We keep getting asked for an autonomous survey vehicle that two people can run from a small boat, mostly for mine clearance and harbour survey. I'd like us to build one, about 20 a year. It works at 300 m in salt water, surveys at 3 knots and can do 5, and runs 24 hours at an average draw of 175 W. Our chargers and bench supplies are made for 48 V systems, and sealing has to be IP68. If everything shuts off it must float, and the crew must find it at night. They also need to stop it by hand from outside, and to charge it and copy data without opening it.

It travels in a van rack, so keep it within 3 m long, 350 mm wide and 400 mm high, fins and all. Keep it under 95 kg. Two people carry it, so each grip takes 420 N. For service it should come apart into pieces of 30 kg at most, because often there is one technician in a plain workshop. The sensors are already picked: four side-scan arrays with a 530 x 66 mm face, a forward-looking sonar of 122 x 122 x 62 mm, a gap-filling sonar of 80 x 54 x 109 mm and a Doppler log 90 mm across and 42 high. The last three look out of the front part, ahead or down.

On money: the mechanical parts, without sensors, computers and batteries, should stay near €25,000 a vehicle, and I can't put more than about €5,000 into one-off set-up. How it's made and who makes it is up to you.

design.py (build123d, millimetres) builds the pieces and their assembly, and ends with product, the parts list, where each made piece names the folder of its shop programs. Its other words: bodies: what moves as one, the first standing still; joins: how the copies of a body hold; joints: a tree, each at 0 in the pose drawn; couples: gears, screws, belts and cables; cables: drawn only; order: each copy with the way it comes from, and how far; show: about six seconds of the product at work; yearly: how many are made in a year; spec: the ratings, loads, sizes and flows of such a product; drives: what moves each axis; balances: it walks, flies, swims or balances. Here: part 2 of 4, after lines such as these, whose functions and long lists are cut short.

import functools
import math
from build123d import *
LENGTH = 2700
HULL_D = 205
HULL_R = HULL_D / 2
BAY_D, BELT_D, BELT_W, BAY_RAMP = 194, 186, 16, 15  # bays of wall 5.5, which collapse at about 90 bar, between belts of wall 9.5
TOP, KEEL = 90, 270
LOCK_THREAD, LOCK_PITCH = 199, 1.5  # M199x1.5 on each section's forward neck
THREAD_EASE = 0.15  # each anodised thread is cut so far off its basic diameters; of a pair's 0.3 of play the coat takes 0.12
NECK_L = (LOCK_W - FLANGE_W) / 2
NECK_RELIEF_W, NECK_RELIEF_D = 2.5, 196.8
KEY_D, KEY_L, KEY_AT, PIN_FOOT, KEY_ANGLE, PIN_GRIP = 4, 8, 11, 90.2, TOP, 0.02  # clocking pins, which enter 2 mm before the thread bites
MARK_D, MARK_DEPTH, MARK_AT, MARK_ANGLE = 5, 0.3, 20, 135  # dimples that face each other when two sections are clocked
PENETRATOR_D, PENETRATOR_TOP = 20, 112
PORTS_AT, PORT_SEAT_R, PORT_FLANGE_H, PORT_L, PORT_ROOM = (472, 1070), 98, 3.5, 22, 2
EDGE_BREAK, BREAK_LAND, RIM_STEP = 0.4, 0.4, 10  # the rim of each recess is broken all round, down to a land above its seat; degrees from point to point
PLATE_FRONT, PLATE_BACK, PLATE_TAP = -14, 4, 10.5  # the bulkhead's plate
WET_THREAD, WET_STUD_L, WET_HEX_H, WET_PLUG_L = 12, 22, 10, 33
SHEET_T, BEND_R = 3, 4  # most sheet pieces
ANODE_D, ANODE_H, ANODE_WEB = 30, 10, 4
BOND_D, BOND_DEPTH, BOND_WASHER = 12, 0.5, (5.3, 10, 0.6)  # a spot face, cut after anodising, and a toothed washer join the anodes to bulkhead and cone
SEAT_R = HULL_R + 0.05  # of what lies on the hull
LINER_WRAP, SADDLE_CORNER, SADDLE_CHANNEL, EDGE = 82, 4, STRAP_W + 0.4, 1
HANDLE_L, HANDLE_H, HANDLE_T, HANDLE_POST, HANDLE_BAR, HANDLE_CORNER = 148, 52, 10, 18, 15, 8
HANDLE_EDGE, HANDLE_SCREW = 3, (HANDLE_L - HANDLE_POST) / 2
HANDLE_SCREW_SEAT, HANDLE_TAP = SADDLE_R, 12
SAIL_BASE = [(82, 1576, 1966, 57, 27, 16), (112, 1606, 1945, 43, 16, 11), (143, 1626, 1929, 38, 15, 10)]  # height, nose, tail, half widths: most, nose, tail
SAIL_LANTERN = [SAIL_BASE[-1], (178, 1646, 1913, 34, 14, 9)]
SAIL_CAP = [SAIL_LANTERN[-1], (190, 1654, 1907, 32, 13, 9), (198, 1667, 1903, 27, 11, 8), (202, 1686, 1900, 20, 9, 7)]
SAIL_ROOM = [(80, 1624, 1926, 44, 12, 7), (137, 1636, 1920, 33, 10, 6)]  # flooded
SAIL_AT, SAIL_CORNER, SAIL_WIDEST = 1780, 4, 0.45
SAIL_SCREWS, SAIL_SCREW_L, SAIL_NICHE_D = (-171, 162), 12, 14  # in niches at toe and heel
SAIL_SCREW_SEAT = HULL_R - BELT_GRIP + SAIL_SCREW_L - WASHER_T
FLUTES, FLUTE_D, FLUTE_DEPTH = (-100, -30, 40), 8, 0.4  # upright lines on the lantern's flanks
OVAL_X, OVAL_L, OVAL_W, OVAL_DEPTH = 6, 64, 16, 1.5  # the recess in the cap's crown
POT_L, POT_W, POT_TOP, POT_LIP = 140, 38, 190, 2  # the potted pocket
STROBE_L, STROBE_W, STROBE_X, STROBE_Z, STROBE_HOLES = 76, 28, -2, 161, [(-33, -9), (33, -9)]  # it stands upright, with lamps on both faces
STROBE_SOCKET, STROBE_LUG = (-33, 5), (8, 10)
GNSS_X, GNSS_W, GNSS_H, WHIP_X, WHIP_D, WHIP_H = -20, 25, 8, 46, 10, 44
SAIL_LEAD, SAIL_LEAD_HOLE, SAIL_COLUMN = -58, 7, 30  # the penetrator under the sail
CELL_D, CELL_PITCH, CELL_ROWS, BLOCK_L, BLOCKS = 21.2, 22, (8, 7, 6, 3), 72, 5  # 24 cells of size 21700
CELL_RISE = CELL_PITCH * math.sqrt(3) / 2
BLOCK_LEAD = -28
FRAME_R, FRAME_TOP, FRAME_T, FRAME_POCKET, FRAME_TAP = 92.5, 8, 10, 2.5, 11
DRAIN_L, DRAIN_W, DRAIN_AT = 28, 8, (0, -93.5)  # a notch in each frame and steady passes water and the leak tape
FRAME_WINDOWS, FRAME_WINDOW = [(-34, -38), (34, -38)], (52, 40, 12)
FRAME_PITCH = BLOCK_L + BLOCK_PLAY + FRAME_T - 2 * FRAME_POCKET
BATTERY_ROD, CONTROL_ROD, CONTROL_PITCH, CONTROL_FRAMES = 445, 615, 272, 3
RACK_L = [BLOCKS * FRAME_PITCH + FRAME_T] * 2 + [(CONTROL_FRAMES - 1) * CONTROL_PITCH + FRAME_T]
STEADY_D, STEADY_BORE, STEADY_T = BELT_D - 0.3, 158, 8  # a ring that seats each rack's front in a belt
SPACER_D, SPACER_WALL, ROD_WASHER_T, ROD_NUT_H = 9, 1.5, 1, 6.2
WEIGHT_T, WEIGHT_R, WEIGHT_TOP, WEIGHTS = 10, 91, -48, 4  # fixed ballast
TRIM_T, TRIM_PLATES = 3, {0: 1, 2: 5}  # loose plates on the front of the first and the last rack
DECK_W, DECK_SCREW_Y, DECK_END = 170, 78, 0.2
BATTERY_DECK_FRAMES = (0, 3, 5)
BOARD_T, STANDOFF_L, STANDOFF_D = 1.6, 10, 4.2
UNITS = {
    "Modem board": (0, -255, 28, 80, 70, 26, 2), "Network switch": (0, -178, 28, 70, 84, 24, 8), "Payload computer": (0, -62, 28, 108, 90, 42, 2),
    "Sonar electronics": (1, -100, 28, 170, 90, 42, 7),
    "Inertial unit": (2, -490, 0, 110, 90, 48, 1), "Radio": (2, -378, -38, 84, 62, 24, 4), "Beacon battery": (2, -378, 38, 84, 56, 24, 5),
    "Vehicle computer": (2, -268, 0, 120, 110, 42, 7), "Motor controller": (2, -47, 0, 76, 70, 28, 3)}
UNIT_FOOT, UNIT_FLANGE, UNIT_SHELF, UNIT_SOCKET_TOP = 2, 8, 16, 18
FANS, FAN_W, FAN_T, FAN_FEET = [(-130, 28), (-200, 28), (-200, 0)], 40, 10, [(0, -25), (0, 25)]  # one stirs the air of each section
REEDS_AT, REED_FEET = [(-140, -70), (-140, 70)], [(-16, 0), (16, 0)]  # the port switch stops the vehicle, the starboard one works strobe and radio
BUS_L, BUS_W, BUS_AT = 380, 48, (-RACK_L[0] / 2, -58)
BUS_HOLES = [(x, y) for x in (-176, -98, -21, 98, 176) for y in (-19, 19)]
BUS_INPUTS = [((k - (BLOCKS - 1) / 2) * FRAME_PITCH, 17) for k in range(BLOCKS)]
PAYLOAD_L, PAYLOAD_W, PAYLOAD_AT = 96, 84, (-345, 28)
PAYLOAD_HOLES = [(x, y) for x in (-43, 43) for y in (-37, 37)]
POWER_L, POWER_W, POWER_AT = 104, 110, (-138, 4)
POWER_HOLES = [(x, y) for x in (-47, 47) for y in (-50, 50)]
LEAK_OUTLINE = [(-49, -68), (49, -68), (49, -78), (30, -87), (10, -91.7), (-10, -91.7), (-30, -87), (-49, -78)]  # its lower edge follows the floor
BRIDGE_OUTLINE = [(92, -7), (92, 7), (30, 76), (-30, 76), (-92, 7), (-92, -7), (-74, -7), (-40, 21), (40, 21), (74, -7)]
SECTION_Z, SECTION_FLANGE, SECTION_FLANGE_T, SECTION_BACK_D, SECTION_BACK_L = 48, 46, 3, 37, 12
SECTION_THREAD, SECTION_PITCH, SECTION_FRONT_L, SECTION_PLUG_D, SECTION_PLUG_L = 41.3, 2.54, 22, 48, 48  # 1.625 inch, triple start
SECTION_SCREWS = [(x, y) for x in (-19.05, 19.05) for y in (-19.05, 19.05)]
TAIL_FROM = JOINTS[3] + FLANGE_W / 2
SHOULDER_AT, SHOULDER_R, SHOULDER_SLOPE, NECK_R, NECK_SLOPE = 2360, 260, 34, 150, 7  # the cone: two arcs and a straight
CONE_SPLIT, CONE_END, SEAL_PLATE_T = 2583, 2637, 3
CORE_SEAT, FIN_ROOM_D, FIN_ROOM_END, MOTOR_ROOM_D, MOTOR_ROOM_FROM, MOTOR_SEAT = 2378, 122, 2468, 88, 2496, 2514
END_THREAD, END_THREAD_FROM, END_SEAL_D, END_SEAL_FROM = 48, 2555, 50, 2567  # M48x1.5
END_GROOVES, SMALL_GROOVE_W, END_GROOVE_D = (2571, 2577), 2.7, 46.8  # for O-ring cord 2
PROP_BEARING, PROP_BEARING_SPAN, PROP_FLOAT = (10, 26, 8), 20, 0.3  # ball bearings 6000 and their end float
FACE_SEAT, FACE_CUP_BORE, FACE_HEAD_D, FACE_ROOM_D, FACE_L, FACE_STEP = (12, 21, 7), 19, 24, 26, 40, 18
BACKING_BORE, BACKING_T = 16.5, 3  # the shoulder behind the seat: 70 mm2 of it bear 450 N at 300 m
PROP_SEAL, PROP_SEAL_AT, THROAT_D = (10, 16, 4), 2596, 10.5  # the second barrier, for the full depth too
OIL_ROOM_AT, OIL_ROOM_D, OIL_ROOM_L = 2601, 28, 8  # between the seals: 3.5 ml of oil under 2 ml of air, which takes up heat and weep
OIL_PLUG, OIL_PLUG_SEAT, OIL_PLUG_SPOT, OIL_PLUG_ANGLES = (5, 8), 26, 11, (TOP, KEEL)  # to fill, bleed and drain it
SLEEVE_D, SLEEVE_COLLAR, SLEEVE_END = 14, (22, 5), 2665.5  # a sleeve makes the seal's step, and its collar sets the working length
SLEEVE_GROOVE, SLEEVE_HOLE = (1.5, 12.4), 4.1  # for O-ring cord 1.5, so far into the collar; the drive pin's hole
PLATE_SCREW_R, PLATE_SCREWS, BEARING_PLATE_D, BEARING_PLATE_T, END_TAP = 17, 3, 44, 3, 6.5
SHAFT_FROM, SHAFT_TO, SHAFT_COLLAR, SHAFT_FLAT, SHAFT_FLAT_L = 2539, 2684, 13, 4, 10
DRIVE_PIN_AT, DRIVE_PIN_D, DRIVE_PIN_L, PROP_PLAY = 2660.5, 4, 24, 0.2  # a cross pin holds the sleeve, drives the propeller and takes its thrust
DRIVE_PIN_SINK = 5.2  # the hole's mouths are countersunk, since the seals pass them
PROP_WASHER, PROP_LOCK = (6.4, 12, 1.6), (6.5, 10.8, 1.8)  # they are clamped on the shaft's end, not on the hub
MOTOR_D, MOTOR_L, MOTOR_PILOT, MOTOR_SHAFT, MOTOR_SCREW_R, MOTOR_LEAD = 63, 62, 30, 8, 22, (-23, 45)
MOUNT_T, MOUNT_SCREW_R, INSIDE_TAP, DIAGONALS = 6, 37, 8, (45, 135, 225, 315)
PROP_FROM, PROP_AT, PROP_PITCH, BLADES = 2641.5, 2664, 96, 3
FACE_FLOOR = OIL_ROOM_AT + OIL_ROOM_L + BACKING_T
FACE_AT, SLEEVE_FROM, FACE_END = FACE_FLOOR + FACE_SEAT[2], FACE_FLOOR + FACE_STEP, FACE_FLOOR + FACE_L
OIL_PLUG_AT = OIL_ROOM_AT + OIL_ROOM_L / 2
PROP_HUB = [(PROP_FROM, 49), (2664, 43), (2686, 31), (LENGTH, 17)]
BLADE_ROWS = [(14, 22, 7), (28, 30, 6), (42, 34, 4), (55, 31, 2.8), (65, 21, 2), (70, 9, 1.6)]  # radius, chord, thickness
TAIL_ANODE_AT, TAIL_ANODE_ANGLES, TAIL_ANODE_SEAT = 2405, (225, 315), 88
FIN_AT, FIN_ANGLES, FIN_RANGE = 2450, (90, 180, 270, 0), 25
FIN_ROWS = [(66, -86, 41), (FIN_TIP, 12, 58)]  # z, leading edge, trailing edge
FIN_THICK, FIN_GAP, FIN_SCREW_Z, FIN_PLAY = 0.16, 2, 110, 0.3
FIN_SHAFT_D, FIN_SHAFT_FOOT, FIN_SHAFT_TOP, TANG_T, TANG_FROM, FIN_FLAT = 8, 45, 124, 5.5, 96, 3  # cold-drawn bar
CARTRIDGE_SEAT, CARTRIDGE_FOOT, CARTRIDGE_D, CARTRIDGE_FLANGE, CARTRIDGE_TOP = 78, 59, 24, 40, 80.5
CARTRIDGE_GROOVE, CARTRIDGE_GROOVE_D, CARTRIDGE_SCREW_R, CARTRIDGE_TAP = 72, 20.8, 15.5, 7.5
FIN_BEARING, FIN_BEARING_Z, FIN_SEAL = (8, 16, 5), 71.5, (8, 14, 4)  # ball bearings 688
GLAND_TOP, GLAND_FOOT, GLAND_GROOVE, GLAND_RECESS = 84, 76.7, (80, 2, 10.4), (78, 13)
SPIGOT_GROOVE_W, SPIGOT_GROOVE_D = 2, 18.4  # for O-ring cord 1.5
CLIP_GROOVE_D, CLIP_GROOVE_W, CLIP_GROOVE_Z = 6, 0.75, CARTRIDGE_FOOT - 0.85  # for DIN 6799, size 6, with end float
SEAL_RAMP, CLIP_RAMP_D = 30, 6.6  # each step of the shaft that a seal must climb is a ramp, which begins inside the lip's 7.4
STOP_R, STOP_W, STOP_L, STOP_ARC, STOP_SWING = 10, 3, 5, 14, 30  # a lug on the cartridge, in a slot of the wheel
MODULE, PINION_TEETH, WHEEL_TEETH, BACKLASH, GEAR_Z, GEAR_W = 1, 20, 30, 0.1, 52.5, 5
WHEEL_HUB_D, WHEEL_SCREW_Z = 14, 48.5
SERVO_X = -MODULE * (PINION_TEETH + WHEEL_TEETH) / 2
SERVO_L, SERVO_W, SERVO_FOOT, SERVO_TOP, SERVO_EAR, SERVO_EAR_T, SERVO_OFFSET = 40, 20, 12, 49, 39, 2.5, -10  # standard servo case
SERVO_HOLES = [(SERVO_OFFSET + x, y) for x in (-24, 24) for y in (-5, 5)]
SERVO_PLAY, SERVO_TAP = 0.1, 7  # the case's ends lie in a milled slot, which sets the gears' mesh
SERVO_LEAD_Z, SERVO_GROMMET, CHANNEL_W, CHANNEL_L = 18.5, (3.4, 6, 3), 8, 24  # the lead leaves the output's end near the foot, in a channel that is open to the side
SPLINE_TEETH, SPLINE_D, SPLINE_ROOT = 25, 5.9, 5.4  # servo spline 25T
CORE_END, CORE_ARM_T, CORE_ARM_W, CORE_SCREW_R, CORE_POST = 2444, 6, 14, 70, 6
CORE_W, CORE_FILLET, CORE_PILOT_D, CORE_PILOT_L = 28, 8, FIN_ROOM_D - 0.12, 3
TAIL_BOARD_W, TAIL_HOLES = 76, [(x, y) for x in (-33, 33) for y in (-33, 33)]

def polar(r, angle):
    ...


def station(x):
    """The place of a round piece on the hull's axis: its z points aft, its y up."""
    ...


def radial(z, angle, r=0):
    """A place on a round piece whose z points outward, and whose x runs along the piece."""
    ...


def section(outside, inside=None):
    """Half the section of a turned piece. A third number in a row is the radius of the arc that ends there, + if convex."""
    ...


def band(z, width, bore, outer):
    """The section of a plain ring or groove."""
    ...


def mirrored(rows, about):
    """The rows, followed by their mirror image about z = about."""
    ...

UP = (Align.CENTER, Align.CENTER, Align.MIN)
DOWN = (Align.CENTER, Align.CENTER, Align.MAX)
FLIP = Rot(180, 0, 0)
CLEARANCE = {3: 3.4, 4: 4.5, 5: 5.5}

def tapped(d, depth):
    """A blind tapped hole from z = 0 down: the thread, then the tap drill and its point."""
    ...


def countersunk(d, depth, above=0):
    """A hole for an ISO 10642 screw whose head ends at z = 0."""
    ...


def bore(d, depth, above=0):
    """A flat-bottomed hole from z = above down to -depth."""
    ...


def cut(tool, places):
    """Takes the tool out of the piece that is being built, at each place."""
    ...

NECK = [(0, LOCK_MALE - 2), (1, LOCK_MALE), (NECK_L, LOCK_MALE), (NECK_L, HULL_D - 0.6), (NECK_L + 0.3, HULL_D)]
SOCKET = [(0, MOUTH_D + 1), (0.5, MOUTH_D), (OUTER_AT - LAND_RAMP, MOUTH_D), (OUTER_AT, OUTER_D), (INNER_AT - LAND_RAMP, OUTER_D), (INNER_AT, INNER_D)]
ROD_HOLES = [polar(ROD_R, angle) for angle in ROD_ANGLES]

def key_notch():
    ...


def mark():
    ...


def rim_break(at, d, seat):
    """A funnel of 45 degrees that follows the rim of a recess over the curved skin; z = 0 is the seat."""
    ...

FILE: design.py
def make_handle():
    with BuildPart() as piece:
        with BuildSketch() as outline:
            Rectangle(HANDLE_L, HANDLE_H, align=(Align.CENTER, Align.MIN))
            fillet(outline.vertices().group_by(Axis.Y)[-1], HANDLE_EDGE)
            RectangleRounded(HANDLE_L - 2 * HANDLE_POST, 2 * (HANDLE_H - HANDLE_BAR), HANDLE_CORNER, mode=Mode.SUBTRACT)
        extrude(amount=HANDLE_T / 2, both=True)
        chamfer([edge for edge in piece.edges() if abs(edge.center().Z) > 1 and edge.center().Y > 1], EDGE)
        cut(tapped(5, HANDLE_TAP), [Pos(side * HANDLE_SCREW, 0, 0) * Rot(90, 0, 0) for side in (-1, 1)])
    return piece.part


# ---------------------------------------------------------------- sail
def lens(z, nose, tail, half, nose_half, tail_half):
    """A waterline of the sail: two arcs between a flat nose and a flat tail."""
    a, b = nose - SAIL_AT, tail - SAIL_AT
    with BuildSketch(Plane.XY.offset(z)) as sketch:
        with BuildLine():
            for side in (1, -1):
                ThreePointArc((a, side * nose_half), (a + (b - a) * SAIL_WIDEST, side * half), (b, side * tail_half))
            Line((a, -nose_half), (a, nose_half))
            Line((b, -tail_half), (b, tail_half))
        make_face()
        fillet(sketch.vertices(), SAIL_CORNER)
    return sketch.sketch


def slab(length, width, z0, z1):
    """A round-ended block between two heights."""
    with BuildPart(mode=Mode.PRIVATE) as block:
        with BuildSketch(Plane.XY.offset(z0)):
            SlotOverall(length, width)
        extrude(amount=z1 - z0)
    return block.part


LANTERN_FOOT, LANTERN_TOP = (row[0] for row in SAIL_LANTERN)


def pot_lip(z0):
    """The rim that centres the lantern."""
    return slab(POT_L - 0.6, POT_W - 0.6, z0, z0 + POT_LIP) - slab(POT_L - 4, POT_W - 4, z0, z0 + POT_LIP)


def make_sail_base():
    with BuildPart() as piece:
        loft([lens(*row) for row in SAIL_BASE], ruled=True)
        loft([lens(*row) for row in SAIL_ROOM], mode=Mode.SUBTRACT)
        with Locations((SAIL_LEAD, 0, LANTERN_FOOT)):
            Cylinder(SAIL_COLUMN / 2, 45, align=DOWN)
        Cylinder(SEAT_R, 500, rotation=(0, 90, 0), mode=Mode.SUBTRACT)
        add(pot_lip(LANTERN_FOOT))
        cut(bore(SAIL_NICHE_D, 0, 30) + bore(CLEARANCE[5], 10), [Pos(x, 0, SAIL_SCREW_SEAT) for x in SAIL_SCREWS])
        cut(bore(PENETRATOR_D + 0.3, 15) + bore(SAIL_LEAD_HOLE, 0, 40), [Pos(SAIL_LEAD, 0, PENETRATOR_TOP)])
        with Locations([(STROBE_X + x, BOARD_T / 2, LANTERN_FOOT) for x, _ in STROBE_HOLES]):
            Box(*STROBE_LUG, STROBE_Z + STROBE_HOLES[0][1] + 4 - LANTERN_FOOT, align=(Align.CENTER, Align.MIN, Align.MIN))
        cut(bore(2.3, STROBE_LUG[1]), [Pos(STROBE_X + x, BOARD_T / 2, STROBE_Z + y) * Rot(90, 0, 0) for x, y in STROBE_HOLES])
        cut(bore(WHIP_D + 0.2, 3), [Pos(WHIP_X, 0, LANTERN_FOOT)])
        cut(bore(5, 30), [Pos(SAIL_SCREWS[1], 0, z) * Rot(0, 90, 0) for z in (118, 134)])  # vents in the tail
    return piece.part


def flute_ends(x):
    """The middle of a flute's round, at the lantern's foot and at its top."""
    walls = [lens(*row).faces()[0].outer_wire().intersect(Plane.YZ.offset(x)).vertices().sort_by(Axis.Y)[-1] for row in SAIL_LANTERN]
    return [(x, round(wall.Y + FLUTE_D / 2 - FLUTE_DEPTH, 2), wall.Z) for wall in walls]


def make_sail_lantern():
    with BuildPart() as piece:
        loft([lens(*row) for row in SAIL_LANTERN], ruled=True)
        add(slab(POT_L, POT_W, LANTERN_FOOT, LANTERN_TOP), mode=Mode.SUBTRACT)
        for ends in map(flute_ends, FLUTES):
            for side in (-1, 1):
                loft([Face(Wire.make_circle(FLUTE_D / 2, Plane((x, side * y, z)))) for x, y, z in ends], ruled=True, mode=Mode.SUBTRACT)
    return piece.part


FILLER_D, OVAL_FLOOR = 12, SAIL_CAP[-1][0] - OVAL_DEPTH


def make_sail_cap():
    with BuildPart() as piece:
        loft([lens(*row) for row in SAIL_CAP])
        add(pot_lip(LANTERN_TOP - POT_LIP))
        add(slab(POT_L - 4, POT_W - 4, LANTERN_TOP, POT_TOP), mode=Mode.SUBTRACT)
        cut(slab(OVAL_L, OVAL_W, 0, OVAL_DEPTH + 1), [Pos(OVAL_X, 0, OVAL_FLOOR)])
        cut(bore(FILLER_D, 0, 20), [Pos(OVAL_X, 0, POT_TOP)])
    return piece.part


def make_potting():
    """It also fills the room round the strobe board's parts, which is drawn empty"""
    with BuildPart() as piece:
        add(slab(POT_L - 4, POT_W - 4, LANTERN_FOOT, POT_TOP))
        add(slab(POT_L, POT_W, LANTERN_FOOT + POT_LIP, LANTERN_TOP - POT_LIP))
        with Locations((OVAL_X, 0, POT_TOP)):
            Cylinder(FILLER_D / 2, OVAL_FLOOR - POT_TOP, align=UP)
        with Locations((STROBE_X, 0, LANTERN_FOOT)):
            Box(STROBE_L, BOARD_T + 2 * STROBE_LUG[1], STROBE_Z + STROBE_W / 2 - LANTERN_FOOT, align=UP, mode=Mode.SUBTRACT)
        with Locations((GNSS_X, 0, POT_TOP)):
            Box(GNSS_W, GNSS_W, GNSS_H, align=DOWN, mode=Mode.SUBTRACT)
        cut(bore(WHIP_D, 0, WHIP_H - 3), [Pos(WHIP_X, 0, LANTERN_FOOT)])
    return piece.part


# ---------------------------------------------------------------- racks
CELLS = [((k - (count - 1) / 2) * CELL_PITCH, -(row + 1) * CELL_RISE) for row, count in enumerate(CELL_ROWS) for k in range(count)]


def block_outline(r):
    """The outline that wraps the cells at radius r."""
    ends = [((count - 1) / 2 * CELL_PITCH, -(row + 1) * CELL_RISE) for row, count in enumerate(CELL_ROWS)]
    ends = [ends[0], ends[2], (ends[2][0] - CELL_PITCH, ends[2][1]), ends[3]]  # with a nook for the lower tie rod
    with BuildSketch() as sketch:
        Polygon(*[(-x, y) for x, y in ends], *ends[::-1], align=None)
        offset(amount=r)
    return sketch.sketch


POCKET_R = CELL_PITCH / 2 + 0.2


def make_rack_frame():
    with BuildPart() as piece:
        with BuildSketch():
            Circle(FRAME_R)
            with Locations((0, FRAME_TOP)):
                Rectangle(HULL_D, HULL_D, align=(Align.CENTER, Align.MIN), mode=Mode.SUBTRACT)
            with Locations(ROD_HOLES):
                Circle(CLEARANCE[5] / 2, mode=Mode.SUBTRACT)
            with Locations(FRAME_WINDOWS):
                RectangleRounded(*FRAME_WINDOW, mode=Mode.SUBTRACT)
            with Locations(DRAIN_AT):
                SlotOverall(DRAIN_L, DRAIN_W, mode=Mode.SUBTRACT)
        extrude(amount=FRAME_T)
        for z in (0, FRAME_T - FRAME_POCKET):
            extrude(Pos(0, 0, z) * block_outline(POCKET_R), FRAME_POCKET, dir=(0, 0, 1), mode=Mode.SUBTRACT)
        cut(tapped(4, FRAME_TAP), [Pos(side * DECK_SCREW_Y, FRAME_TOP, FRAME_T / 2) * Rot(-90, 0, 0) for side in (-1, 1)])
    return piece.part


STEADY_OUTSIDE = mirrored([(0, STEADY_D - 3), (1.5, STEADY_D)], STEADY_T / 2)


def make_rack_steady():
    with BuildPart() as piece:
        revolve(section(STEADY_OUTSIDE, [(0, STEADY_BORE), (STEADY_T, STEADY_BORE)]), Axis.Z)
        cut(bore(CLEARANCE[5], 0, STEADY_T), [Pos(x, y) for x, y in ROD_HOLES])
        cut(slab(DRAIN_L, DRAIN_W, 0, STEADY_T), [Pos(*DRAIN_AT)])
    return piece.part


CELL_SPACER, LONG_SPACER = FRAME_PITCH - FRAME_T, CONTROL_PITCH - FRAME_T
SHORT_SPACER = LONG_SPACER - WEIGHTS * WEIGHT_T  # sawn to suit the weights as they come


def spacer(length):
    with BuildPart() as piece:
        with BuildSketch():
            Circle(SPACER_D / 2)
            Circle(SPACER_D / 2 - SPACER_WALL, mode=Mode.SUBTRACT)
        extrude(amount=length)
    return piece.part


def make_cell_spacer():
    return spacer(CELL_SPACER)


def make_rack_spacer():
    return spacer(LONG_SPACER)


def make_trim_spacer():
    return spacer(SHORT_SPACER)


WEIGHT_HOLES = ROD_HOLES[2:]


def ballast(thick):
    with BuildPart() as piece:
        with BuildSketch():
            Circle(WEIGHT_R)
            with Locations((0, WEIGHT_TOP)):
                Rectangle(HULL_D, HULL_D, align=(Align.CENTER, Align.MIN), mode=Mode.SUBTRACT)
            with Locations(WEIGHT_HOLES):
                Circle(CLEARANCE[5] / 2, mode=Mode.SUBTRACT)
        extrude(amount=thick)
    return piece.part


def make_trim_weight():
    return ballast(WEIGHT_T)


def make_trim_plate():
    return ballast(TRIM_T)


def shifted(points, by):
    return [(x + by[0], y + by[1]) for x, y in points]


def unit_feet(name):
    length, width = UNITS[name][3:5]
    return [(sx * (length - UNIT_FLANGE) / 2, sy * (width / 2 - 6)) for sx in (-1, 1) for sy in (-1, 1)]


def unit_sockets(name):
    length, width, _, count = UNITS[name][3:]
    return [(UNIT_FLANGE + UNIT_SHELF / 2 - length / 2, (k - (count - 1) / 2) * (width - 4) / count) for k in range(count)]


def frame_ends(rack):
    """The aft face of each frame, from the rack's end."""
    return [-k * CONTROL_PITCH for k in range(CONTROL_FRAMES)] if rack == 2 else [-k * FRAME_PITCH for k in range(BLOCKS + 1)]


def deck_holes(rack):
    """A deck's holes: for its own screws, for the electronics' screws, for standoffs, and for the blocks' leads."""
    frames = frame_ends(rack) if rack == 2 else [frame_ends(rack)[k] for k in BATTERY_DECK_FRAMES]
    screws = [(x - FRAME_T / 2, side * DECK_SCREW_Y) for x in frames for side in (-1, 1)]
    feet = [p for name, unit in UNITS.items() if unit[0] == rack for p in shifted(unit_feet(name), unit[1:3])] + shifted(FAN_FEET, FANS[rack])
    if rack == 2:
        return screws, feet + [p for at in REEDS_AT for p in shifted(REED_FEET, at)], shifted(POWER_HOLES, POWER_AT), []
    standoffs = shifted(BUS_HOLES, BUS_AT) + (shifted(PAYLOAD_HOLES, PAYLOAD_AT) if rack == 0 else [])
    return screws, feet, standoffs, [(BUS_AT[0] + x, BLOCK_LEAD) for x, _ in BUS_INPUTS]


DECK_L, DECK_CORNER, DECK_SLOT = [length - 2 * DECK_END for length in RACK_L], 4, 1.5
DECK_LEAD_D, GROMMET_BORE, WINDOW_CORNER = 16, 13, 8  # each grommet lets an XT30 plug through

def deck_windows(rack):
    """Lightening windows under the electronics, as middle, length and width; the inertial unit and the power board stand on solid sheet."""
    windows = [(unit[1:3], unit[3] - 2 * UNIT_FLANGE - 8, unit[4] - 16) for name, unit in UNITS.items() if unit[0] == rack and name != "Inertial unit"]
    return windows + [(PAYLOAD_AT, PAYLOAD_L - 24, PAYLOAD_W - 16), ((-300, 28), 160, 80)][rack:rack + 1]


def deck(rack):
    """Round holes locate it on the aft frame; slots take up the length of the stack."""
    with BuildPart() as piece:
        with BuildSketch():
            with Locations((-DECK_END - DECK_L[rack] / 2, 0)):
                RectangleRounded(DECK_L[rack], DECK_W, DECK_CORNER)
            for points, d in zip(deck_holes(rack), (CLEARANCE[4], 3, STANDOFF_D, DECK_LEAD_D)):
                if points:
                    with Locations(points):
                        Circle(d / 2, mode=Mode.SUBTRACT)
            with Locations(deck_holes(rack)[0][2:]):
                SlotCenterToCenter(DECK_SLOT, CLEARANCE[4], mode=Mode.SUBTRACT)
            for middle, length, width in deck_windows(rack):
                with Locations(middle):
                    RectangleRounded(length, width, WINDOW_CORNER, mode=Mode.SUBTRACT)
        extrude(amount=SHEET_T)
    return piece.part


def make_forward_deck():
    return deck(0)


def make_battery_deck():
    return deck(1)


def make_control_deck():
    return deck(2)


def make_socket_bridge():
    with BuildPart() as piece:
        with BuildSketch() as outline:
            Polygon(*BRIDGE_OUTLINE, align=None)
            fillet(outline.vertices(), DECK_CORNER)
            with Locations(ROD_HOLES[:2]):
                Circle(CLEARANCE[5] / 2, mode=Mode.SUBTRACT)
            with Locations((0, SECTION_Z)):
                Circle(SECTION_BACK_D / 2 + 0.5, mode=Mode.SUBTRACT)
                with Locations(SECTION_SCREWS):
                    Circle(3 / 2, mode=Mode.SUBTRACT)
        extrude(amount=SHEET_T)
    return piece.part


BOARD_CORNER, BOARD_HOLE = 2, 3.2


def board(length, width, holes):
    with BuildPart() as piece:
        with BuildSketch():
            RectangleRounded(length, width, BOARD_CORNER)
            with Locations(holes):
                Circle(BOARD_HOLE / 2, mode=Mode.SUBTRACT)
        extrude(amount=BOARD_T)
    return piece.part


def make_bus_board():
    return board(BUS_L, BUS_W, BUS_HOLES)


def make_payload_board():
    return board(PAYLOAD_L, PAYLOAD_W, PAYLOAD_HOLES)


def make_power_board():
    return board(POWER_L, POWER_W, POWER_HOLES)


def make_tail_board():
    return board(TAIL_BOARD_W, TAIL_BOARD_W, TAIL_HOLES)


def make_strobe_board():
    return board(STROBE_L, STROBE_W, STROBE_HOLES)


def make_leak_probe():
    with BuildPart() as piece:
        with BuildSketch():
            Polygon(*LEAK_OUTLINE[::-1], align=None)
            with Locations(ROD_HOLES[2:]):
                Circle(5.3 / 2, mode=Mode.SUBTRACT)
        extrude(amount=BOARD_T)
    return piece.part


# ---------------------------------------------------------------- tail: z is the station
SHOULDER_END = (SHOULDER_AT + polar(SHOULDER_R, SHOULDER_SLOPE)[1], HULL_D - 2 * (SHOULDER_R - polar(SHOULDER_R, SHOULDER_SLOPE)[0]))
NECK_END = (SHOULDER_END[0] + polar(NECK_R, SHOULDER_SLOPE)[1] - polar(NECK_R, NECK_SLOPE)[1], SHOULDER_END[1] - 2 * (polar(NECK_R, NECK_SLOPE)[0] - polar(NECK_R, SHOULDER_SLOPE)[0]))


def on_neck(x):
    """The row of the cone's straight end at a station."""
    return x, NECK_END[1] - 2 * (x - NECK_END[0]) * math.tan(math.radians(NECK_SLOPE))


def moved(rows, by):
    return [(z + by, *rest) for z, *rest in rows]


CONE_CURVE = [(SHOULDER_AT, HULL_D), (*SHOULDER_END, SHOULDER_R), (*NECK_END, -NECK_R), on_neck(CONE_SPLIT - EDGE_BREAK), (CONE_SPLIT, on_neck(CONE_SPLIT)[1] - 2 * EDGE_BREAK)]
CONE_OUTSIDE = NECK + moved(CONE_CURVE, -TAIL_FROM)
END_CORE, END_FEMALE = END_THREAD - LOCK_PITCH, END_THREAD + THREAD_EASE
CONE_FRONT = SOCKET + moved([(CORE_SEAT, BELT_D), (CORE_SEAT, FIN_ROOM_D + 2), (CORE_SEAT + 1, FIN_ROOM_D), (FIN_ROOM_END, FIN_ROOM_D), (MOTOR_ROOM_FROM, MOTOR_ROOM_D), (MOTOR_SEAT, MOTOR_ROOM_D)], -TAIL_FROM)
CONE_BACK = moved([(MOTOR_SEAT, END_CORE), (END_THREAD_FROM - 2, END_CORE), (END_THREAD_FROM - 2, END_FEMALE), (END_SEAL_FROM, END_FEMALE), (END_SEAL_FROM + 1, END_SEAL_D), (CONE_SPLIT - 1.5, END_SEAL_D), (CONE_SPLIT, END_SEAL_D + 1)], -TAIL_FROM)
CONE_RELIEF = (END_THREAD_FROM - 5 - TAIL_FROM, 3, END_CORE - 1, END_THREAD + 0.6)
FIN_RECESS_D, ANODE_RECESS_D = CARTRIDGE_FLANGE + 0.4, ANODE_D + 1


def make_tail_cone():
    fin_at = FIN_AT - TAIL_FROM
    with BuildPart() as piece:
        revolve(section(CONE_OUTSIDE, CONE_FRONT + CONE_BACK), Axis.Z)
        revolve(band(NECK_L - NECK_RELIEF_W, NECK_RELIEF_W, NECK_RELIEF_D, HULL_D), Axis.Z, mode=Mode.SUBTRACT)
        revolve(band(*CONE_RELIEF), Axis.Z, mode=Mode.SUBTRACT)
        cut(key_notch(), [radial(0, KEY_ANGLE)])
        cut(mark(), [radial(MARK_AT, MARK_ANGLE, HULL_R)])
        seats = [radial(fin_at, angle, CARTRIDGE_SEAT) for angle in FIN_ANGLES]
        cut(bore(FIN_RECESS_D, 0, 20) + bore(CARTRIDGE_D, 22) + Solid.make_cone(CARTRIDGE_D / 2, CARTRIDGE_D / 2 + 0.5, 0.5, Plane.XY.offset(-0.5)), seats)
        cut(tapped(3, CARTRIDGE_TAP), [seat * Pos(0, side * CARTRIDGE_SCREW_R) for seat in seats for side in (-1, 1)])
        anodes = [radial(TAIL_ANODE_AT - TAIL_FROM, angle, TAIL_ANODE_SEAT) for angle in TAIL_ANODE_ANGLES]
        cut(bore(ANODE_RECESS_D, 0, 20) + bore(BOND_D, BOND_DEPTH) + tapped(5, PLATE_TAP), anodes)
        cut(rim_break(FIN_AT, FIN_RECESS_D, CARTRIDGE_SEAT), seats)
        cut(rim_break(TAIL_ANODE_AT, ANODE_RECESS_D, TAIL_ANODE_SEAT), anodes)
        for r, x in ((CORE_SCREW_R, CORE_SEAT), (MOUNT_SCREW_R, MOTOR_SEAT)):
            cut(tapped(4, INSIDE_TAP), [Pos(*polar(r, angle), x - TAIL_FROM) * FLIP for angle in DIAGONALS])
    return piece.part


COAT_PLAY = 0.08  # in the cone's bores, of which the anodising takes 0.03
END_SPIGOT = END_SEAL_D - COAT_PLAY
BEARING_END = END_THREAD_FROM + PROP_BEARING_SPAN + 2 * PROP_BEARING[2] + PROP_FLOAT
END_OUTSIDE = moved([(END_THREAD_FROM, END_THREAD - 2), (END_THREAD_FROM + 1, END_THREAD), (END_SEAL_FROM + 1, END_THREAD), (END_SEAL_FROM + 2.5, END_SPIGOT), (CONE_SPLIT, END_SPIGOT), on_neck(CONE_SPLIT), on_neck(CONE_END)], -END_THREAD_FROM)
END_RELIEF = (END_SEAL_FROM - 2 - END_THREAD_FROM, 3, 45.8)
END_FRONT = moved([(END_THREAD_FROM, PROP_BEARING[1] + 1), (END_THREAD_FROM + 0.5, PROP_BEARING[1]), (BEARING_END, PROP_BEARING[1]), (BEARING_END, 22), (BEARING_END + 2, 22), (BEARING_END + 2, THROAT_D)], -END_THREAD_FROM)
END_BACK = moved([(PROP_SEAL_AT, THROAT_D), (PROP_SEAL_AT, PROP_SEAL[1]), (OIL_ROOM_AT - 0.8, PROP_SEAL[1]), (OIL_ROOM_AT, BACKING_BORE), (FACE_FLOOR, BACKING_BORE), (FACE_FLOOR, FACE_SEAT[1]), (FACE_AT - 1.5, FACE_SEAT[1]),
                  (FACE_AT, FACE_SEAT[1] + 1), (FACE_AT, FACE_ROOM_D), (CONE_END, FACE_ROOM_D)], -END_THREAD_FROM)
PLATE_HOLES = [polar(PLATE_SCREW_R, TOP + k * 360 / PLATE_SCREWS) for k in range(PLATE_SCREWS)]
END_SPANNER = (2596 - END_THREAD_FROM, 5, 25)  # two holes for a pin spanner: place, diameter, floor


def make_end_cone():
    with BuildPart() as piece:
        revolve(section(END_OUTSIDE, END_FRONT + END_BACK), Axis.Z)
        revolve(band(*END_RELIEF, END_SEAL_D), Axis.Z, mode=Mode.SUBTRACT)
        for x in END_GROOVES:
            revolve(band(x - END_THREAD_FROM, SMALL_GROOVE_W, END_GROOVE_D, END_SEAL_D), Axis.Z, mode=Mode.SUBTRACT)
        revolve(band(OIL_ROOM_AT - END_THREAD_FROM, OIL_ROOM_L, THROAT_D, OIL_ROOM_D), Axis.Z, mode=Mode.SUBTRACT)
        cut(bore(OIL_PLUG[0], OIL_PLUG_SEAT - THROAT_D) + bore(OIL_PLUG_SPOT, 0, 5), [radial(OIL_PLUG_AT - END_THREAD_FROM, angle, OIL_PLUG_SEAT) for angle in OIL_PLUG_ANGLES])
        cut(tapped(3, END_TAP), [place for x, y in PLATE_HOLES for place in (Pos(x, y) * FLIP, Pos(x, y, CONE_END - END_THREAD_FROM))])
        cut(bore(END_SPANNER[1], 0, 10), [radial(END_SPANNER[0], angle, END_SPANNER[2]) for angle in (0, 180)])
    return piece.part


BEARING_PLATE_OUTSIDE = [(0, BEARING_PLATE_D - 1), (0.5, BEARING_PLATE_D), (BEARING_PLATE_T, BEARING_PLATE_D)]
BEARING_PLATE_INSIDE = [(0, 22), (BEARING_PLATE_T, 22)]
SEAL_PLATE_OUTSIDE = moved([on_neck(CONE_END), on_neck(CONE_END + SEAL_PLATE_T)], -CONE_END)
SEAL_PLATE_INSIDE = [(z, FACE_HEAD_D + 1) for z in (0, SEAL_PLATE_T)]  # keeps line and weed from the seal
MOUNT_OUTSIDE = mirrored([(0, MOTOR_ROOM_D - 1.6), (0.8, MOTOR_ROOM_D - 0.06)], MOUNT_T / 2)
MOUNT_INSIDE = [(0, MOTOR_PILOT + 1), (0.5, MOTOR_PILOT), (MOUNT_T, MOTOR_PILOT)]
MOTOR_HOLES = [polar(MOTOR_SCREW_R, 90 * k) for k in range(4)]
MOUNT_HOLES = [polar(MOUNT_SCREW_R, angle) for angle in DIAGONALS]


def make_bearing_plate():
    with BuildPart() as piece:
        revolve(section(BEARING_PLATE_OUTSIDE, BEARING_PLATE_INSIDE), Axis.Z)
        cut(countersunk(3, BEARING_PLATE_T), [Pos(x, y) * FLIP for x, y in PLATE_HOLES])
    return piece.part


def make_seal_plate():
    with BuildPart() as piece:
        revolve(section(SEAL_PLATE_OUTSIDE, SEAL_PLATE_INSIDE), Axis.Z)
        cut(countersunk(3, SEAL_PLATE_T), [Pos(x, y, SEAL_PLATE_T) for x, y in PLATE_HOLES])
    return piece.part


def make_motor_mount():
    with BuildPart() as piece:
        revolve(section(MOUNT_OUTSIDE, MOUNT_INSIDE), Axis.Z)
        cut(countersunk(4, MOUNT_T), [Pos(x, y, MOUNT_T) for x, y in MOTOR_HOLES])
        cut(bore(CLEARANCE[4], MOUNT_T), [Pos(x, y, MOUNT_T) for x, y in MOUNT_HOLES])
    return piece.part


SHAFT_D, SHAFT_L = PROP_BEARING[0], SHAFT_TO - SHAFT_FROM
SHAFT_SEAT, SHAFT_LAND = SHAFT_D + 0.006, SHAFT_D - 0.02  # 10 k5 under the bearings, which slide over the rest
SEAT_FROM = END_THREAD_FROM - SHAFT_FROM
COLLAR_FROM = SEAT_FROM + PROP_BEARING[2]
COLLAR_TO = COLLAR_FROM + PROP_BEARING_SPAN
SEAT_TO = COLLAR_TO + PROP_BEARING[2]
SHAFT_OUTSIDE = [(0, SHAFT_D - 1), (0.5, SHAFT_LAND), (SEAT_FROM, SHAFT_LAND), (SEAT_FROM, SHAFT_SEAT), (COLLAR_FROM, SHAFT_SEAT), (COLLAR_FROM, SHAFT_COLLAR),
                 (COLLAR_TO, SHAFT_COLLAR), (COLLAR_TO, SHAFT_SEAT), (SEAT_TO, SHAFT_SEAT), (SEAT_TO, SHAFT_LAND), (SHAFT_L - 1.5, SHAFT_LAND), (SHAFT_L, SHAFT_D - 1)]
SHAFT_TAP = 14.5


def make_propeller_shaft():
    with BuildPart() as piece:
        revolve(section(SHAFT_OUTSIDE), Axis.Z)
        with Locations((0, SHAFT_FLAT + 1, 0)):
            Box(SHAFT_D, 2, 2 * SHAFT_FLAT_L, mode=Mode.SUBTRACT)
        cut(bore(DRIVE_PIN_D - PIN_GRIP, SHAFT_D, SHAFT_D), [radial(DRIVE_PIN_AT - SHAFT_FROM, TOP)])
        cut(Solid.make_cone(0, DRIVE_PIN_SINK / 2, DRIVE_PIN_SINK / 2), [radial(DRIVE_PIN_AT - SHAFT_FROM, angle, (SHAFT_D - DRIVE_PIN_SINK) / 2) for angle in (TOP, KEEL)])
        cut(tapped(6, SHAFT_TAP), [Pos(0, 0, SHAFT_L)])
    return piece.part


SLEEVE_L, SLEEVE_GROOVE_AT = SLEEVE_END - SLEEVE_FROM, FACE_END + SLEEVE_GROOVE[0]
SLEEVE_OUTSIDE = moved([(SLEEVE_FROM, SLEEVE_D - 1), (SLEEVE_FROM + 1.5, SLEEVE_D), (FACE_END, SLEEVE_D), (FACE_END, SLEEVE_COLLAR[0]), (FACE_END + SLEEVE_COLLAR[1], SLEEVE_COLLAR[0]),
                        (FACE_END + SLEEVE_COLLAR[1], SLEEVE_D), (SLEEVE_END - 0.5, SLEEVE_D), (SLEEVE_END, SLEEVE_D - 1)], -SLEEVE_FROM)
SLEEVE_INSIDE = mirrored([(0, SHAFT_D + 0.6), (0.5, SHAFT_D)], SLEEVE_L / 2)


def make_seal_sleeve():
    with BuildPart() as piece:
        revolve(section(SLEEVE_OUTSIDE, SLEEVE_INSIDE), Axis.Z)
        revolve(band(SLEEVE_GROOVE_AT - SLEEVE_FROM, SPIGOT_GROOVE_W, SHAFT_D - 1, SLEEVE_GROOVE[1]), Axis.Z, mode=Mode.SUBTRACT)
        cut(bore(SLEEVE_HOLE, SLEEVE_D, SLEEVE_D), [radial(DRIVE_PIN_AT - SLEEVE_FROM, TOP)])
    return piece.part


def foil(chord, thick):
    """A symmetric four-digit NACA section from x = 0 to the chord, with a trailing edge of 1."""
    spots = [(1 - math.cos(k * math.pi / 10)) / 2 for k in range(11)]
    half = [5 * thick * (0.2969 * t ** 0.5 - 0.126 * t - 0.3516 * t ** 2 + 0.2843 * t ** 3 - 0.1036 * t ** 4) + 0.5 * t for t in spots]
    points = [(chord * t, y) for t, y in zip(spots, half)]
    with BuildSketch() as sketch:
        with BuildLine():
            Spline(*points[:0:-1], *[(x, -y) for x, y in points])
            Line((chord, -half[-1]), (chord, half[-1]))
        make_face()
    return sketch.sketch


def make_propeller():
    hub = moved(PROP_HUB, -PROP_FROM)
    with BuildPart(mode=Mode.PRIVATE) as blade:
        loft([Plane(origin=(0, r, PROP_AT - PROP_FROM), x_dir=(2 * math.pi * r, 0, PROP_PITCH), z_dir=(0, 1, 0)) * Pos(-chord / 2, 0) * foil(chord, thick) for r, chord, thick in BLADE_ROWS])
    with BuildPart() as piece:
        with BuildSketch(Plane.XZ):
            with BuildLine():
                Spline(*[(d / 2, z) for z, d in hub])
                Polyline((hub[-1][1] / 2, hub[-1][0]), (0, hub[-1][0]), (0, 0), (hub[0][1] / 2, 0))
            make_face()
        revolve(axis=Axis.Z)
        with PolarLocations(0, BLADES):
            add(blade.part)
        recess, step, shaft_bore, screw_room = FACE_END + SLEEVE_COLLAR[1] + 0.5, SLEEVE_END + 0.5, SHAFT_D + PROP_PLAY, PROP_WASHER[1] + 1
        revolve(section(moved([(PROP_FROM, FACE_ROOM_D + 1.2), (PROP_FROM + 0.6, FACE_ROOM_D), (recess, FACE_ROOM_D), (recess, SLEEVE_D + 2 * PROP_PLAY), (step, SLEEVE_D + 2 * PROP_PLAY),
                               (step, shaft_bore + 1.2), (step + 0.6, shaft_bore), (SHAFT_TO, shaft_bore), (SHAFT_TO, screw_room), (LENGTH, screw_room)], -PROP_FROM)), Axis.Z, mode=Mode.SUBTRACT)
        Box(DRIVE_PIN_D + PROP_PLAY, DRIVE_PIN_L + 1, DRIVE_PIN_AT + DRIVE_PIN_D / 2 - PROP_FROM, align=UP, mode=Mode.SUBTRACT)
    return piece.part


FIN_SCREW_SEAT = 6.2


def make_fin():
    clear = [(SHOULDER_AT - 20, HULL_D + 2 * FIN_GAP), (SHOULDER_AT, HULL_D + 2 * FIN_GAP),
             (SHOULDER_END[0] + polar(FIN_GAP, SHOULDER_SLOPE)[1], SHOULDER_END[1] + 2 * polar(FIN_GAP, SHOULDER_SLOPE)[0], SHOULDER_R + FIN_GAP)]
    with BuildPart() as piece:
        loft([Pos(nose, 0, z) * foil(tail - nose, FIN_THICK * (tail - nose)) for z, nose, tail in FIN_ROWS], ruled=True)
        revolve(station(-FIN_AT) * section(clear), Axis.X, mode=Mode.SUBTRACT)
        cut(bore(CARTRIDGE_FLANGE + 3, 20), [Pos(0, 0, GLAND_TOP + 1)])
        cut(bore(FIN_SHAFT_D + FIN_PLAY, 20), [Pos(0, 0, TANG_FROM)])
        with BuildSketch(Plane.XY.offset(TANG_FROM)):
            Circle((FIN_SHAFT_D + FIN_PLAY) / 2)
            Rectangle(2 * FIN_SHAFT_D, TANG_T + FIN_PLAY, mode=Mode.INTERSECT)
        extrude(amount=FIN_SHAFT_TOP - TANG_FROM + FIN_PLAY, mode=Mode.SUBTRACT)
        cut(countersunk(3, 11, 3), [Pos(0, -FIN_SCREW_SEAT, FIN_SCREW_Z) * Rot(90, 0, 0)])
    return piece.part


COLLAR_Z, FIN_COLLAR_D = FIN_BEARING_Z + FIN_BEARING[2], 10
FIN_SHAFT_OUTSIDE = [(FIN_SHAFT_FOOT, FIN_SHAFT_D - 1), (FIN_SHAFT_FOOT + 1, FIN_SHAFT_D), (COLLAR_Z, FIN_SHAFT_D), (COLLAR_Z, FIN_COLLAR_D), (COLLAR_Z + 1, FIN_COLLAR_D), (COLLAR_Z + 1, FIN_SHAFT_D),
                     (FIN_SHAFT_TOP - 1, FIN_SHAFT_D), (FIN_SHAFT_TOP, FIN_SHAFT_D - 1)]
FIN_FLAT_TOP = GEAR_Z + GEAR_W


def ramp_run(rise):
    return rise / math.tan(math.radians(SEAL_RAMP))


def ramped_flat(at, z, end):
    """From the side, what is cut away for a flat that lies so far from the axis: from the foot of its ramp at z to the shaft's end."""
    rise = FIN_SHAFT_D / 2 + 0.2 - at
    with BuildSketch() as sketch:
        Polygon((at, end), (at, z), (at + rise, z + math.copysign(ramp_run(rise), z - end)), (at + rise, end), align=None)
    return sketch.sketch


def make_fin_shaft():
    wall = CLIP_GROOVE_Z + CLIP_GROOVE_W
    with BuildPart() as piece:
        revolve(section(FIN_SHAFT_OUTSIDE), Axis.Z)
        revolve(band(CLIP_GROOVE_Z, CLIP_GROOVE_W, CLIP_GROOVE_D, 10), Axis.Z, mode=Mode.SUBTRACT)
        ramp_top = (wall + ramp_run((FIN_COLLAR_D - CLIP_RAMP_D) / 2), FIN_COLLAR_D)
        revolve(section([(wall, FIN_COLLAR_D), ramp_top], [(wall, CLIP_RAMP_D)]), Axis.Z, mode=Mode.SUBTRACT)
        for angle, flat in ((90, ramped_flat(TANG_T / 2, TANG_FROM, FIN_SHAFT_TOP)), (270, ramped_flat(TANG_T / 2, TANG_FROM, FIN_SHAFT_TOP)), (180, ramped_flat(FIN_FLAT, FIN_FLAT_TOP, FIN_SHAFT_FOOT))):
            extrude(Rot(0, 0, angle) * (Plane.XZ * flat), FIN_SHAFT_D, both=True, mode=Mode.SUBTRACT)
        cut(bore(3, 5, 5), [Pos(0, 0, FIN_SCREW_Z) * Rot(90, 0, 0)])
    return piece.part


FIN_SEAL_Z = FIN_BEARING_Z - FIN_SEAL[2] - 0.5
INNER_SEAT = CARTRIDGE_FOOT + FIN_BEARING[2]
CARTRIDGE_OUTSIDE = [(CARTRIDGE_FOOT, CARTRIDGE_D - 1), (CARTRIDGE_FOOT + 1, CARTRIDGE_D - COAT_PLAY), (CARTRIDGE_SEAT, CARTRIDGE_D - COAT_PLAY), (CARTRIDGE_SEAT, CARTRIDGE_FLANGE), (CARTRIDGE_TOP, CARTRIDGE_FLANGE)]
FIN_SEAT = FIN_BEARING[1] - 0.01  # 16 M7
CARTRIDGE_INNER = [(CARTRIDGE_FOOT, FIN_SEAT + 0.6), (CARTRIDGE_FOOT + 0.3, FIN_SEAT), (INNER_SEAT, FIN_SEAT), (INNER_SEAT, FIN_SEAL[1]), (INNER_SEAT + 1, FIN_SEAL[1]), (INNER_SEAT + 1, 9)]
CARTRIDGE_OUTER = [(FIN_SEAL_Z, 9), (FIN_SEAL_Z, FIN_SEAL[1]), (FIN_BEARING_Z, FIN_SEAL[1]), (FIN_BEARING_Z, FIN_SEAT), (CARTRIDGE_TOP - SPIGOT_GROOVE_W - 0.3, FIN_SEAT),
                   (CARTRIDGE_TOP - SPIGOT_GROOVE_W, FIN_SEAT + 0.6), (CARTRIDGE_TOP - SPIGOT_GROOVE_W, SPIGOT_GROOVE_D), (CARTRIDGE_TOP - 0.4, SPIGOT_GROOVE_D), (CARTRIDGE_TOP, SPIGOT_GROOVE_D + 0.6)]
CARTRIDGE_HOLES = [(0, side * CARTRIDGE_SCREW_R) for side in (-1, 1)]
GLAND_OUTSIDE = [(GLAND_FOOT, FIN_SEAT - 0.8), (GLAND_FOOT + 0.4, FIN_SEAT - 0.04), (CARTRIDGE_TOP, FIN_SEAT - 0.04), (CARTRIDGE_TOP, CARTRIDGE_FLANGE), (GLAND_TOP - 0.5, CARTRIDGE_FLANGE), (GLAND_TOP, CARTRIDGE_FLANGE - 1)]
GLAND_INSIDE = [(GLAND_FOOT, GLAND_RECESS[1]), GLAND_RECESS, (GLAND_RECESS[0], FIN_SHAFT_D + 0.8), (GLAND_RECESS[0] + 0.6, FIN_SHAFT_D + 0.2), (GLAND_TOP, FIN_SHAFT_D + 0.2)]


def make_fin_cartridge():
    with BuildPart() as piece:
        revolve(section(CARTRIDGE_OUTSIDE, CARTRIDGE_INNER + CARTRIDGE_OUTER), Axis.Z)
        revolve(band(CARTRIDGE_GROOVE, SMALL_GROOVE_W, CARTRIDGE_GROOVE_D, CARTRIDGE_D), Axis.Z, mode=Mode.SUBTRACT)
        cut(bore(CLEARANCE[3], CARTRIDGE_TOP - CARTRIDGE_SEAT), [Pos(x, y, CARTRIDGE_TOP) for x, y in CARTRIDGE_HOLES])
        with BuildSketch(Plane.XY.offset(CARTRIDGE_FOOT)):
            SlotArc(Edge.make_circle(STOP_R, start_angle=-STOP_ARC, end_angle=STOP_ARC), STOP_W)
        extrude(amount=STOP_L, dir=(0, 0, -1))
    return piece.part


def make_fin_gland():
    """The cartridge's top plate: its two O-rings keep the sea from the outer bearing, whose oil fill is left undrawn"""
    with BuildPart() as piece:
        revolve(section(GLAND_OUTSIDE, GLAND_INSIDE), Axis.Z)
        revolve(band(*GLAND_GROOVE[:2], FIN_SHAFT_D, GLAND_GROOVE[2]), Axis.Z, mode=Mode.SUBTRACT)
        cut(countersunk(3, GLAND_TOP - CARTRIDGE_TOP), [Pos(x, y, GLAND_TOP) for x, y in CARTRIDGE_HOLES])
    return piece.part


def teeth(count):
    """Involute teeth of 20 degrees, the first on +x."""
    pitch_r = MODULE * count / 2
    base, root, tip = pitch_r * math.cos(math.radians(20)), pitch_r - 1.25 * MODULE, pitch_r + MODULE

    def half(r):
        lean = math.acos(min(base / r, 1))
        return math.degrees((math.pi * MODULE / 2 - BACKLASH) / (2 * pitch_r) + math.tan(math.radians(20)) - math.radians(20) - math.tan(lean) + lean)

    with BuildSketch() as sketch:
        with BuildLine():
            for k in range(count):
                mid = k * 360 / count
                for side in (-1, 1):
                    Line(polar(root, mid + side * half(base)), polar(base, mid + side * half(base)))
                    ThreePointArc(*[polar(r, mid + side * half(r)) for r in (base, pitch_r, tip)])
                ThreePointArc(*[polar(tip, mid + side * half(tip)) for side in (-1, 0, 1)])
                ThreePointArc(polar(root, mid + half(base)), polar(root, mid + 180 / count), polar(root, mid + 360 / count - half(base)))
        make_face()
    return sketch.sketch


def spline_points(play=0):
    return [polar(((SPLINE_ROOT if k % 2 else SPLINE_D) + play) / 2, k * 180 / SPLINE_TEETH) for k in range(2 * SPLINE_TEETH)]


WHEEL_BORE, WHEEL_FLAT, STOP_SLOT_W, STOP_SLOT_ARC = FIN_SHAFT_D + 0.04, FIN_FLAT + 0.02, STOP_W + 0.5, STOP_ARC + STOP_SWING


def make_fin_wheel():
    with BuildPart() as piece:
        extrude(Pos(0, 0, GEAR_Z) * teeth(WHEEL_TEETH), GEAR_W, dir=(0, 0, 1))
        with Locations((0, 0, FIN_SHAFT_FOOT)):
            Cylinder(WHEEL_HUB_D / 2, GEAR_Z - FIN_SHAFT_FOOT, align=UP)
        with BuildSketch(Plane.XY.offset(FIN_SHAFT_FOOT)):
            Circle(WHEEL_BORE / 2)
            with Locations((-WHEEL_FLAT - 1, 0)):
                Rectangle(2, WHEEL_BORE, mode=Mode.SUBTRACT)
        extrude(amount=FIN_FLAT_TOP - FIN_SHAFT_FOOT, mode=Mode.SUBTRACT)
        with BuildSketch(Plane.XY.offset(GEAR_Z)):
            SlotArc(Edge.make_circle(STOP_R, start_angle=-STOP_SLOT_ARC, end_angle=STOP_SLOT_ARC), STOP_SLOT_W)
        extrude(amount=GEAR_W, dir=(0, 0, 1), mode=Mode.SUBTRACT)
        cut(bore(3, 0, WHEEL_HUB_D), [Pos(0, 0, WHEEL_SCREW_Z) * Rot(0, -90, 0)])
    return piece.part


SPLINE_PLAY = 0.04


def make_servo_pinion():
    with BuildPart() as piece:
        extrude(teeth(PINION_TEETH), GEAR_W, dir=(0, 0, 1))
        with BuildSketch():
            Polygon(*spline_points(SPLINE_PLAY), align=None)
        extrude(amount=GEAR_W, mode=Mode.SUBTRACT)
    return piece.part


def core_outlines():
    """The cross that carries the servos, and the foot with its four arms."""
    with BuildSketch() as cross:
        Rectangle(2 * SERVO_EAR, CORE_W)
        Rectangle(CORE_W, 2 * SERVO_EAR)
        fillet(cross.vertices().sort_by_distance((0, 0, 0))[:4], CORE_FILLET)
    with BuildSketch() as foot:
        Rectangle(2 * SERVO_EAR, 2 * SERVO_EAR)
        for angle in DIAGONALS[:2]:
            SlotCenterToCenter(2 * CORE_SCREW_R, CORE_ARM_W, rotation=angle)
        fillet(foot.vertices().sort_by_distance((0, 0, 0))[:8], CORE_FILLET)
    return cross.sketch, foot.sketch


SERVO_SLOT_FLOOR, SERVO_END = SERVO_FOOT - 0.3, SERVO_OFFSET + SERVO_L / 2
CHANNEL_DEPTH = CORE_END - (FIN_AT + SERVO_X + SERVO_END) + 0.5

def make_servo_core():
    """One block that holds all four servos and the tail board; z = 0 is its seat in the cone, and its arms' steps centre it."""
    servos = [radial(FIN_AT + SERVO_X - CORE_SEAT, angle, SERVO_EAR) for angle in FIN_ANGLES]
    cross, foot = core_outlines()
    with BuildPart() as piece:
        extrude(foot, CORE_PILOT_L, dir=(0, 0, 1))
        Cylinder(CORE_PILOT_D / 2, CORE_PILOT_L, align=UP, mode=Mode.INTERSECT)
        extrude(foot, CORE_ARM_T, dir=(0, 0, -1))
        extrude(cross, CORE_END - CORE_SEAT, dir=(0, 0, 1))
        cut(bore(CLEARANCE[4], CORE_ARM_T), [Pos(*polar(CORE_SCREW_R, angle)) for angle in DIAGONALS])
        cut(bore(3, CORE_ARM_T, CORE_PILOT_L), [Pos(x, y) for x, y in TAIL_HOLES])
        with Locations(servos), Locations((SERVO_OFFSET, 0, 0)):
            Box(SERVO_L + SERVO_PLAY, 2 * SERVO_EAR, SERVO_EAR - SERVO_SLOT_FLOOR, align=DOWN, mode=Mode.SUBTRACT)
        with BuildSketch(Plane.XY.offset(CORE_END - CORE_SEAT)):
            with PolarLocations(0, len(FIN_ANGLES)), Locations((CHANNEL_L / 2, SERVO_LEAD_Z)):
                SlotCenterToCenter(CHANNEL_L, CHANNEL_W)
        extrude(amount=-CHANNEL_DEPTH, mode=Mode.SUBTRACT)
        cut(tapped(3, SERVO_TAP), [servo * Pos(x, y) for servo in servos for x, y in SERVO_HOLES])
    return piece.part


# ---------------------------------------------------------------- bought pieces
def turned(outside, inside=None):
    with BuildPart() as piece:
        revolve(section(outside, inside), Axis.Z)
    return piece.part


def ring(bore_d, outer_d, width):
    return turned([(0, outer_d), (width, outer_d)], [(0, bore_d), (width, bore_d)])


def screw(d, length, head):
    """A screw with a hexagon socket; head: the rows from the shank up."""
    with BuildPart() as piece:
        revolve(section([(-length, d), *head]), Axis.Z)
        with BuildSketch(Plane.XY.offset(head[-1][0])):
            RegularPolygon(0.32 * d, 6, major_radius=False)
        extrude(amount=-0.4 * d, mode=Mode.SUBTRACT)
    return piece.part


def cap_screw(d, length):
    return screw(d, length, [(0, d), (0, 1.5 * d + 1), (d, 1.5 * d + 1)])


def flat_screw(d, length):
    return screw(d, length, [(-0.62 * d, d), (0, 2.24 * d)])


def button_screw(d, length):
    return screw(d, length, [(0, d), (0, 1.9 * d), (0.1 * d, 1.9 * d), (0.55 * d, d)])


def set_screw(d, length):
    return screw(d, length, [(0, d)])


def make_tapping_screw():
    return screw(2.9, 7.2, [(0, 2.9), (0, 5.5), (1.4, 5.5), (2.4, 3.6)]) + turned([(-9.5, 0.6), (-7.2, 2.9)])


def pin(d, length):
    return turned([(0, d), (length, d)])


def nut(d, flats, height):
    with BuildPart() as piece:
        with BuildSketch():
            RegularPolygon(flats / 2, 6, major_radius=False)
            Circle(d / 2, mode=Mode.SUBTRACT)
        extrude(amount=height)
    return piece.part


def o_ring(inner_d, outer_d, cord):
    """As it lies between the two diameters that squeeze it."""
    with BuildPart() as piece:
        Torus((inner_d + outer_d) / 4, cord / 2)
    return piece.part


def bearing_ring(size, outer):
    bore_d, outer_d, width = size
    split_d = bore_d + 0.32 * (outer_d - bore_d)
    return ring(split_d + 0.2, outer_d, width) if outer else ring(bore_d, split_d, width)


def lip_seal(bore_d, outer_d, width):
    """A U-section that opens toward the sea, at +z, as it is before the shaft spreads its lip and the bore squeezes its rim."""
    with BuildPart() as piece:
        revolve(section([(0, outer_d + 0.2), (width, outer_d + 0.2)], [(0, bore_d + 0.6), (width - 1, bore_d - 0.6), (width, bore_d + 0.4)]), Axis.Z)
        revolve(band(width / 3, width, bore_d + 2, outer_d - 2), Axis.Z, mode=Mode.SUBTRACT)
    return piece.part


def circlip(bore_d, outer_d, thick, gap):
    with BuildPart() as piece:
        add(ring(bore_d, outer_d, thick))
        Box(outer_d, gap, 2 * thick, align=(Align.MIN, Align.CENTER, Align.CENTER), mode=Mode.SUBTRACT)
    return piece.part


def fitting(thread, stud, flats, head, barrel=None):
    """A threaded stud under a hexagon, whose face at z = 0 seals."""
    with BuildPart() as piece:
        with BuildSketch():
            RegularPolygon(flats / 2, 6, major_radius=False)
        extrude(amount=head)
        Cylinder(thread / 2, stud, align=DOWN)
        if barrel:
            Cylinder(barrel[0] / 2, head + barrel[1], align=UP)
    return piece.part


def make_wet_plug():
    return turned([(1, 19), (17, 19), (18, 15), (WET_PLUG_L - 6, 14), (WET_PLUG_L, 9)], [(1, 15), (12, 15), (12, 0), (WET_PLUG_L, 0)])


def make_section_socket():
    with BuildPart() as piece:
        with BuildSketch():
            RectangleRounded(SECTION_FLANGE, SECTION_FLANGE, 4)
            with Locations(SECTION_SCREWS):
                Circle(CLEARANCE[3] / 2, mode=Mode.SUBTRACT)
        extrude(amount=SECTION_FLANGE_T)
        Cylinder(SECTION_BACK_D / 2, SECTION_BACK_L, align=DOWN)
        Cylinder(SECTION_THREAD / 2, SECTION_FRONT_L, align=UP)
    return piece.part


def make_section_plug():
    return turned([(7, SECTION_PLUG_D), (26, SECTION_PLUG_D), (28, SECTION_BACK_D), (SECTION_PLUG_L, SECTION_BACK_D)],
                  [(7, SECTION_THREAD), (SECTION_FRONT_L, SECTION_THREAD), (SECTION_FRONT_L, 0), (SECTION_PLUG_L, 0)])


def service_port(d, flange):
    """Its insert lies inside the hull, under a flush cap with a slot."""
    with BuildPart() as piece:
        revolve(section([(-PORT_L, d - 2), (1 - PORT_L, d), (0, d), (0, flange), (PORT_FLANGE_H - 0.5, flange), (PORT_FLANGE_H, flange - 1)]), Axis.Z)
        revolve(band(PORT_FLANGE_H - 1, 1, d - 2, d - 1), Axis.Z, mode=Mode.SUBTRACT)
        with Locations((0, 0, PORT_FLANGE_H)):
            Box(d - 5, 2, 2, align=DOWN, mode=Mode.SUBTRACT)
    return piece.part
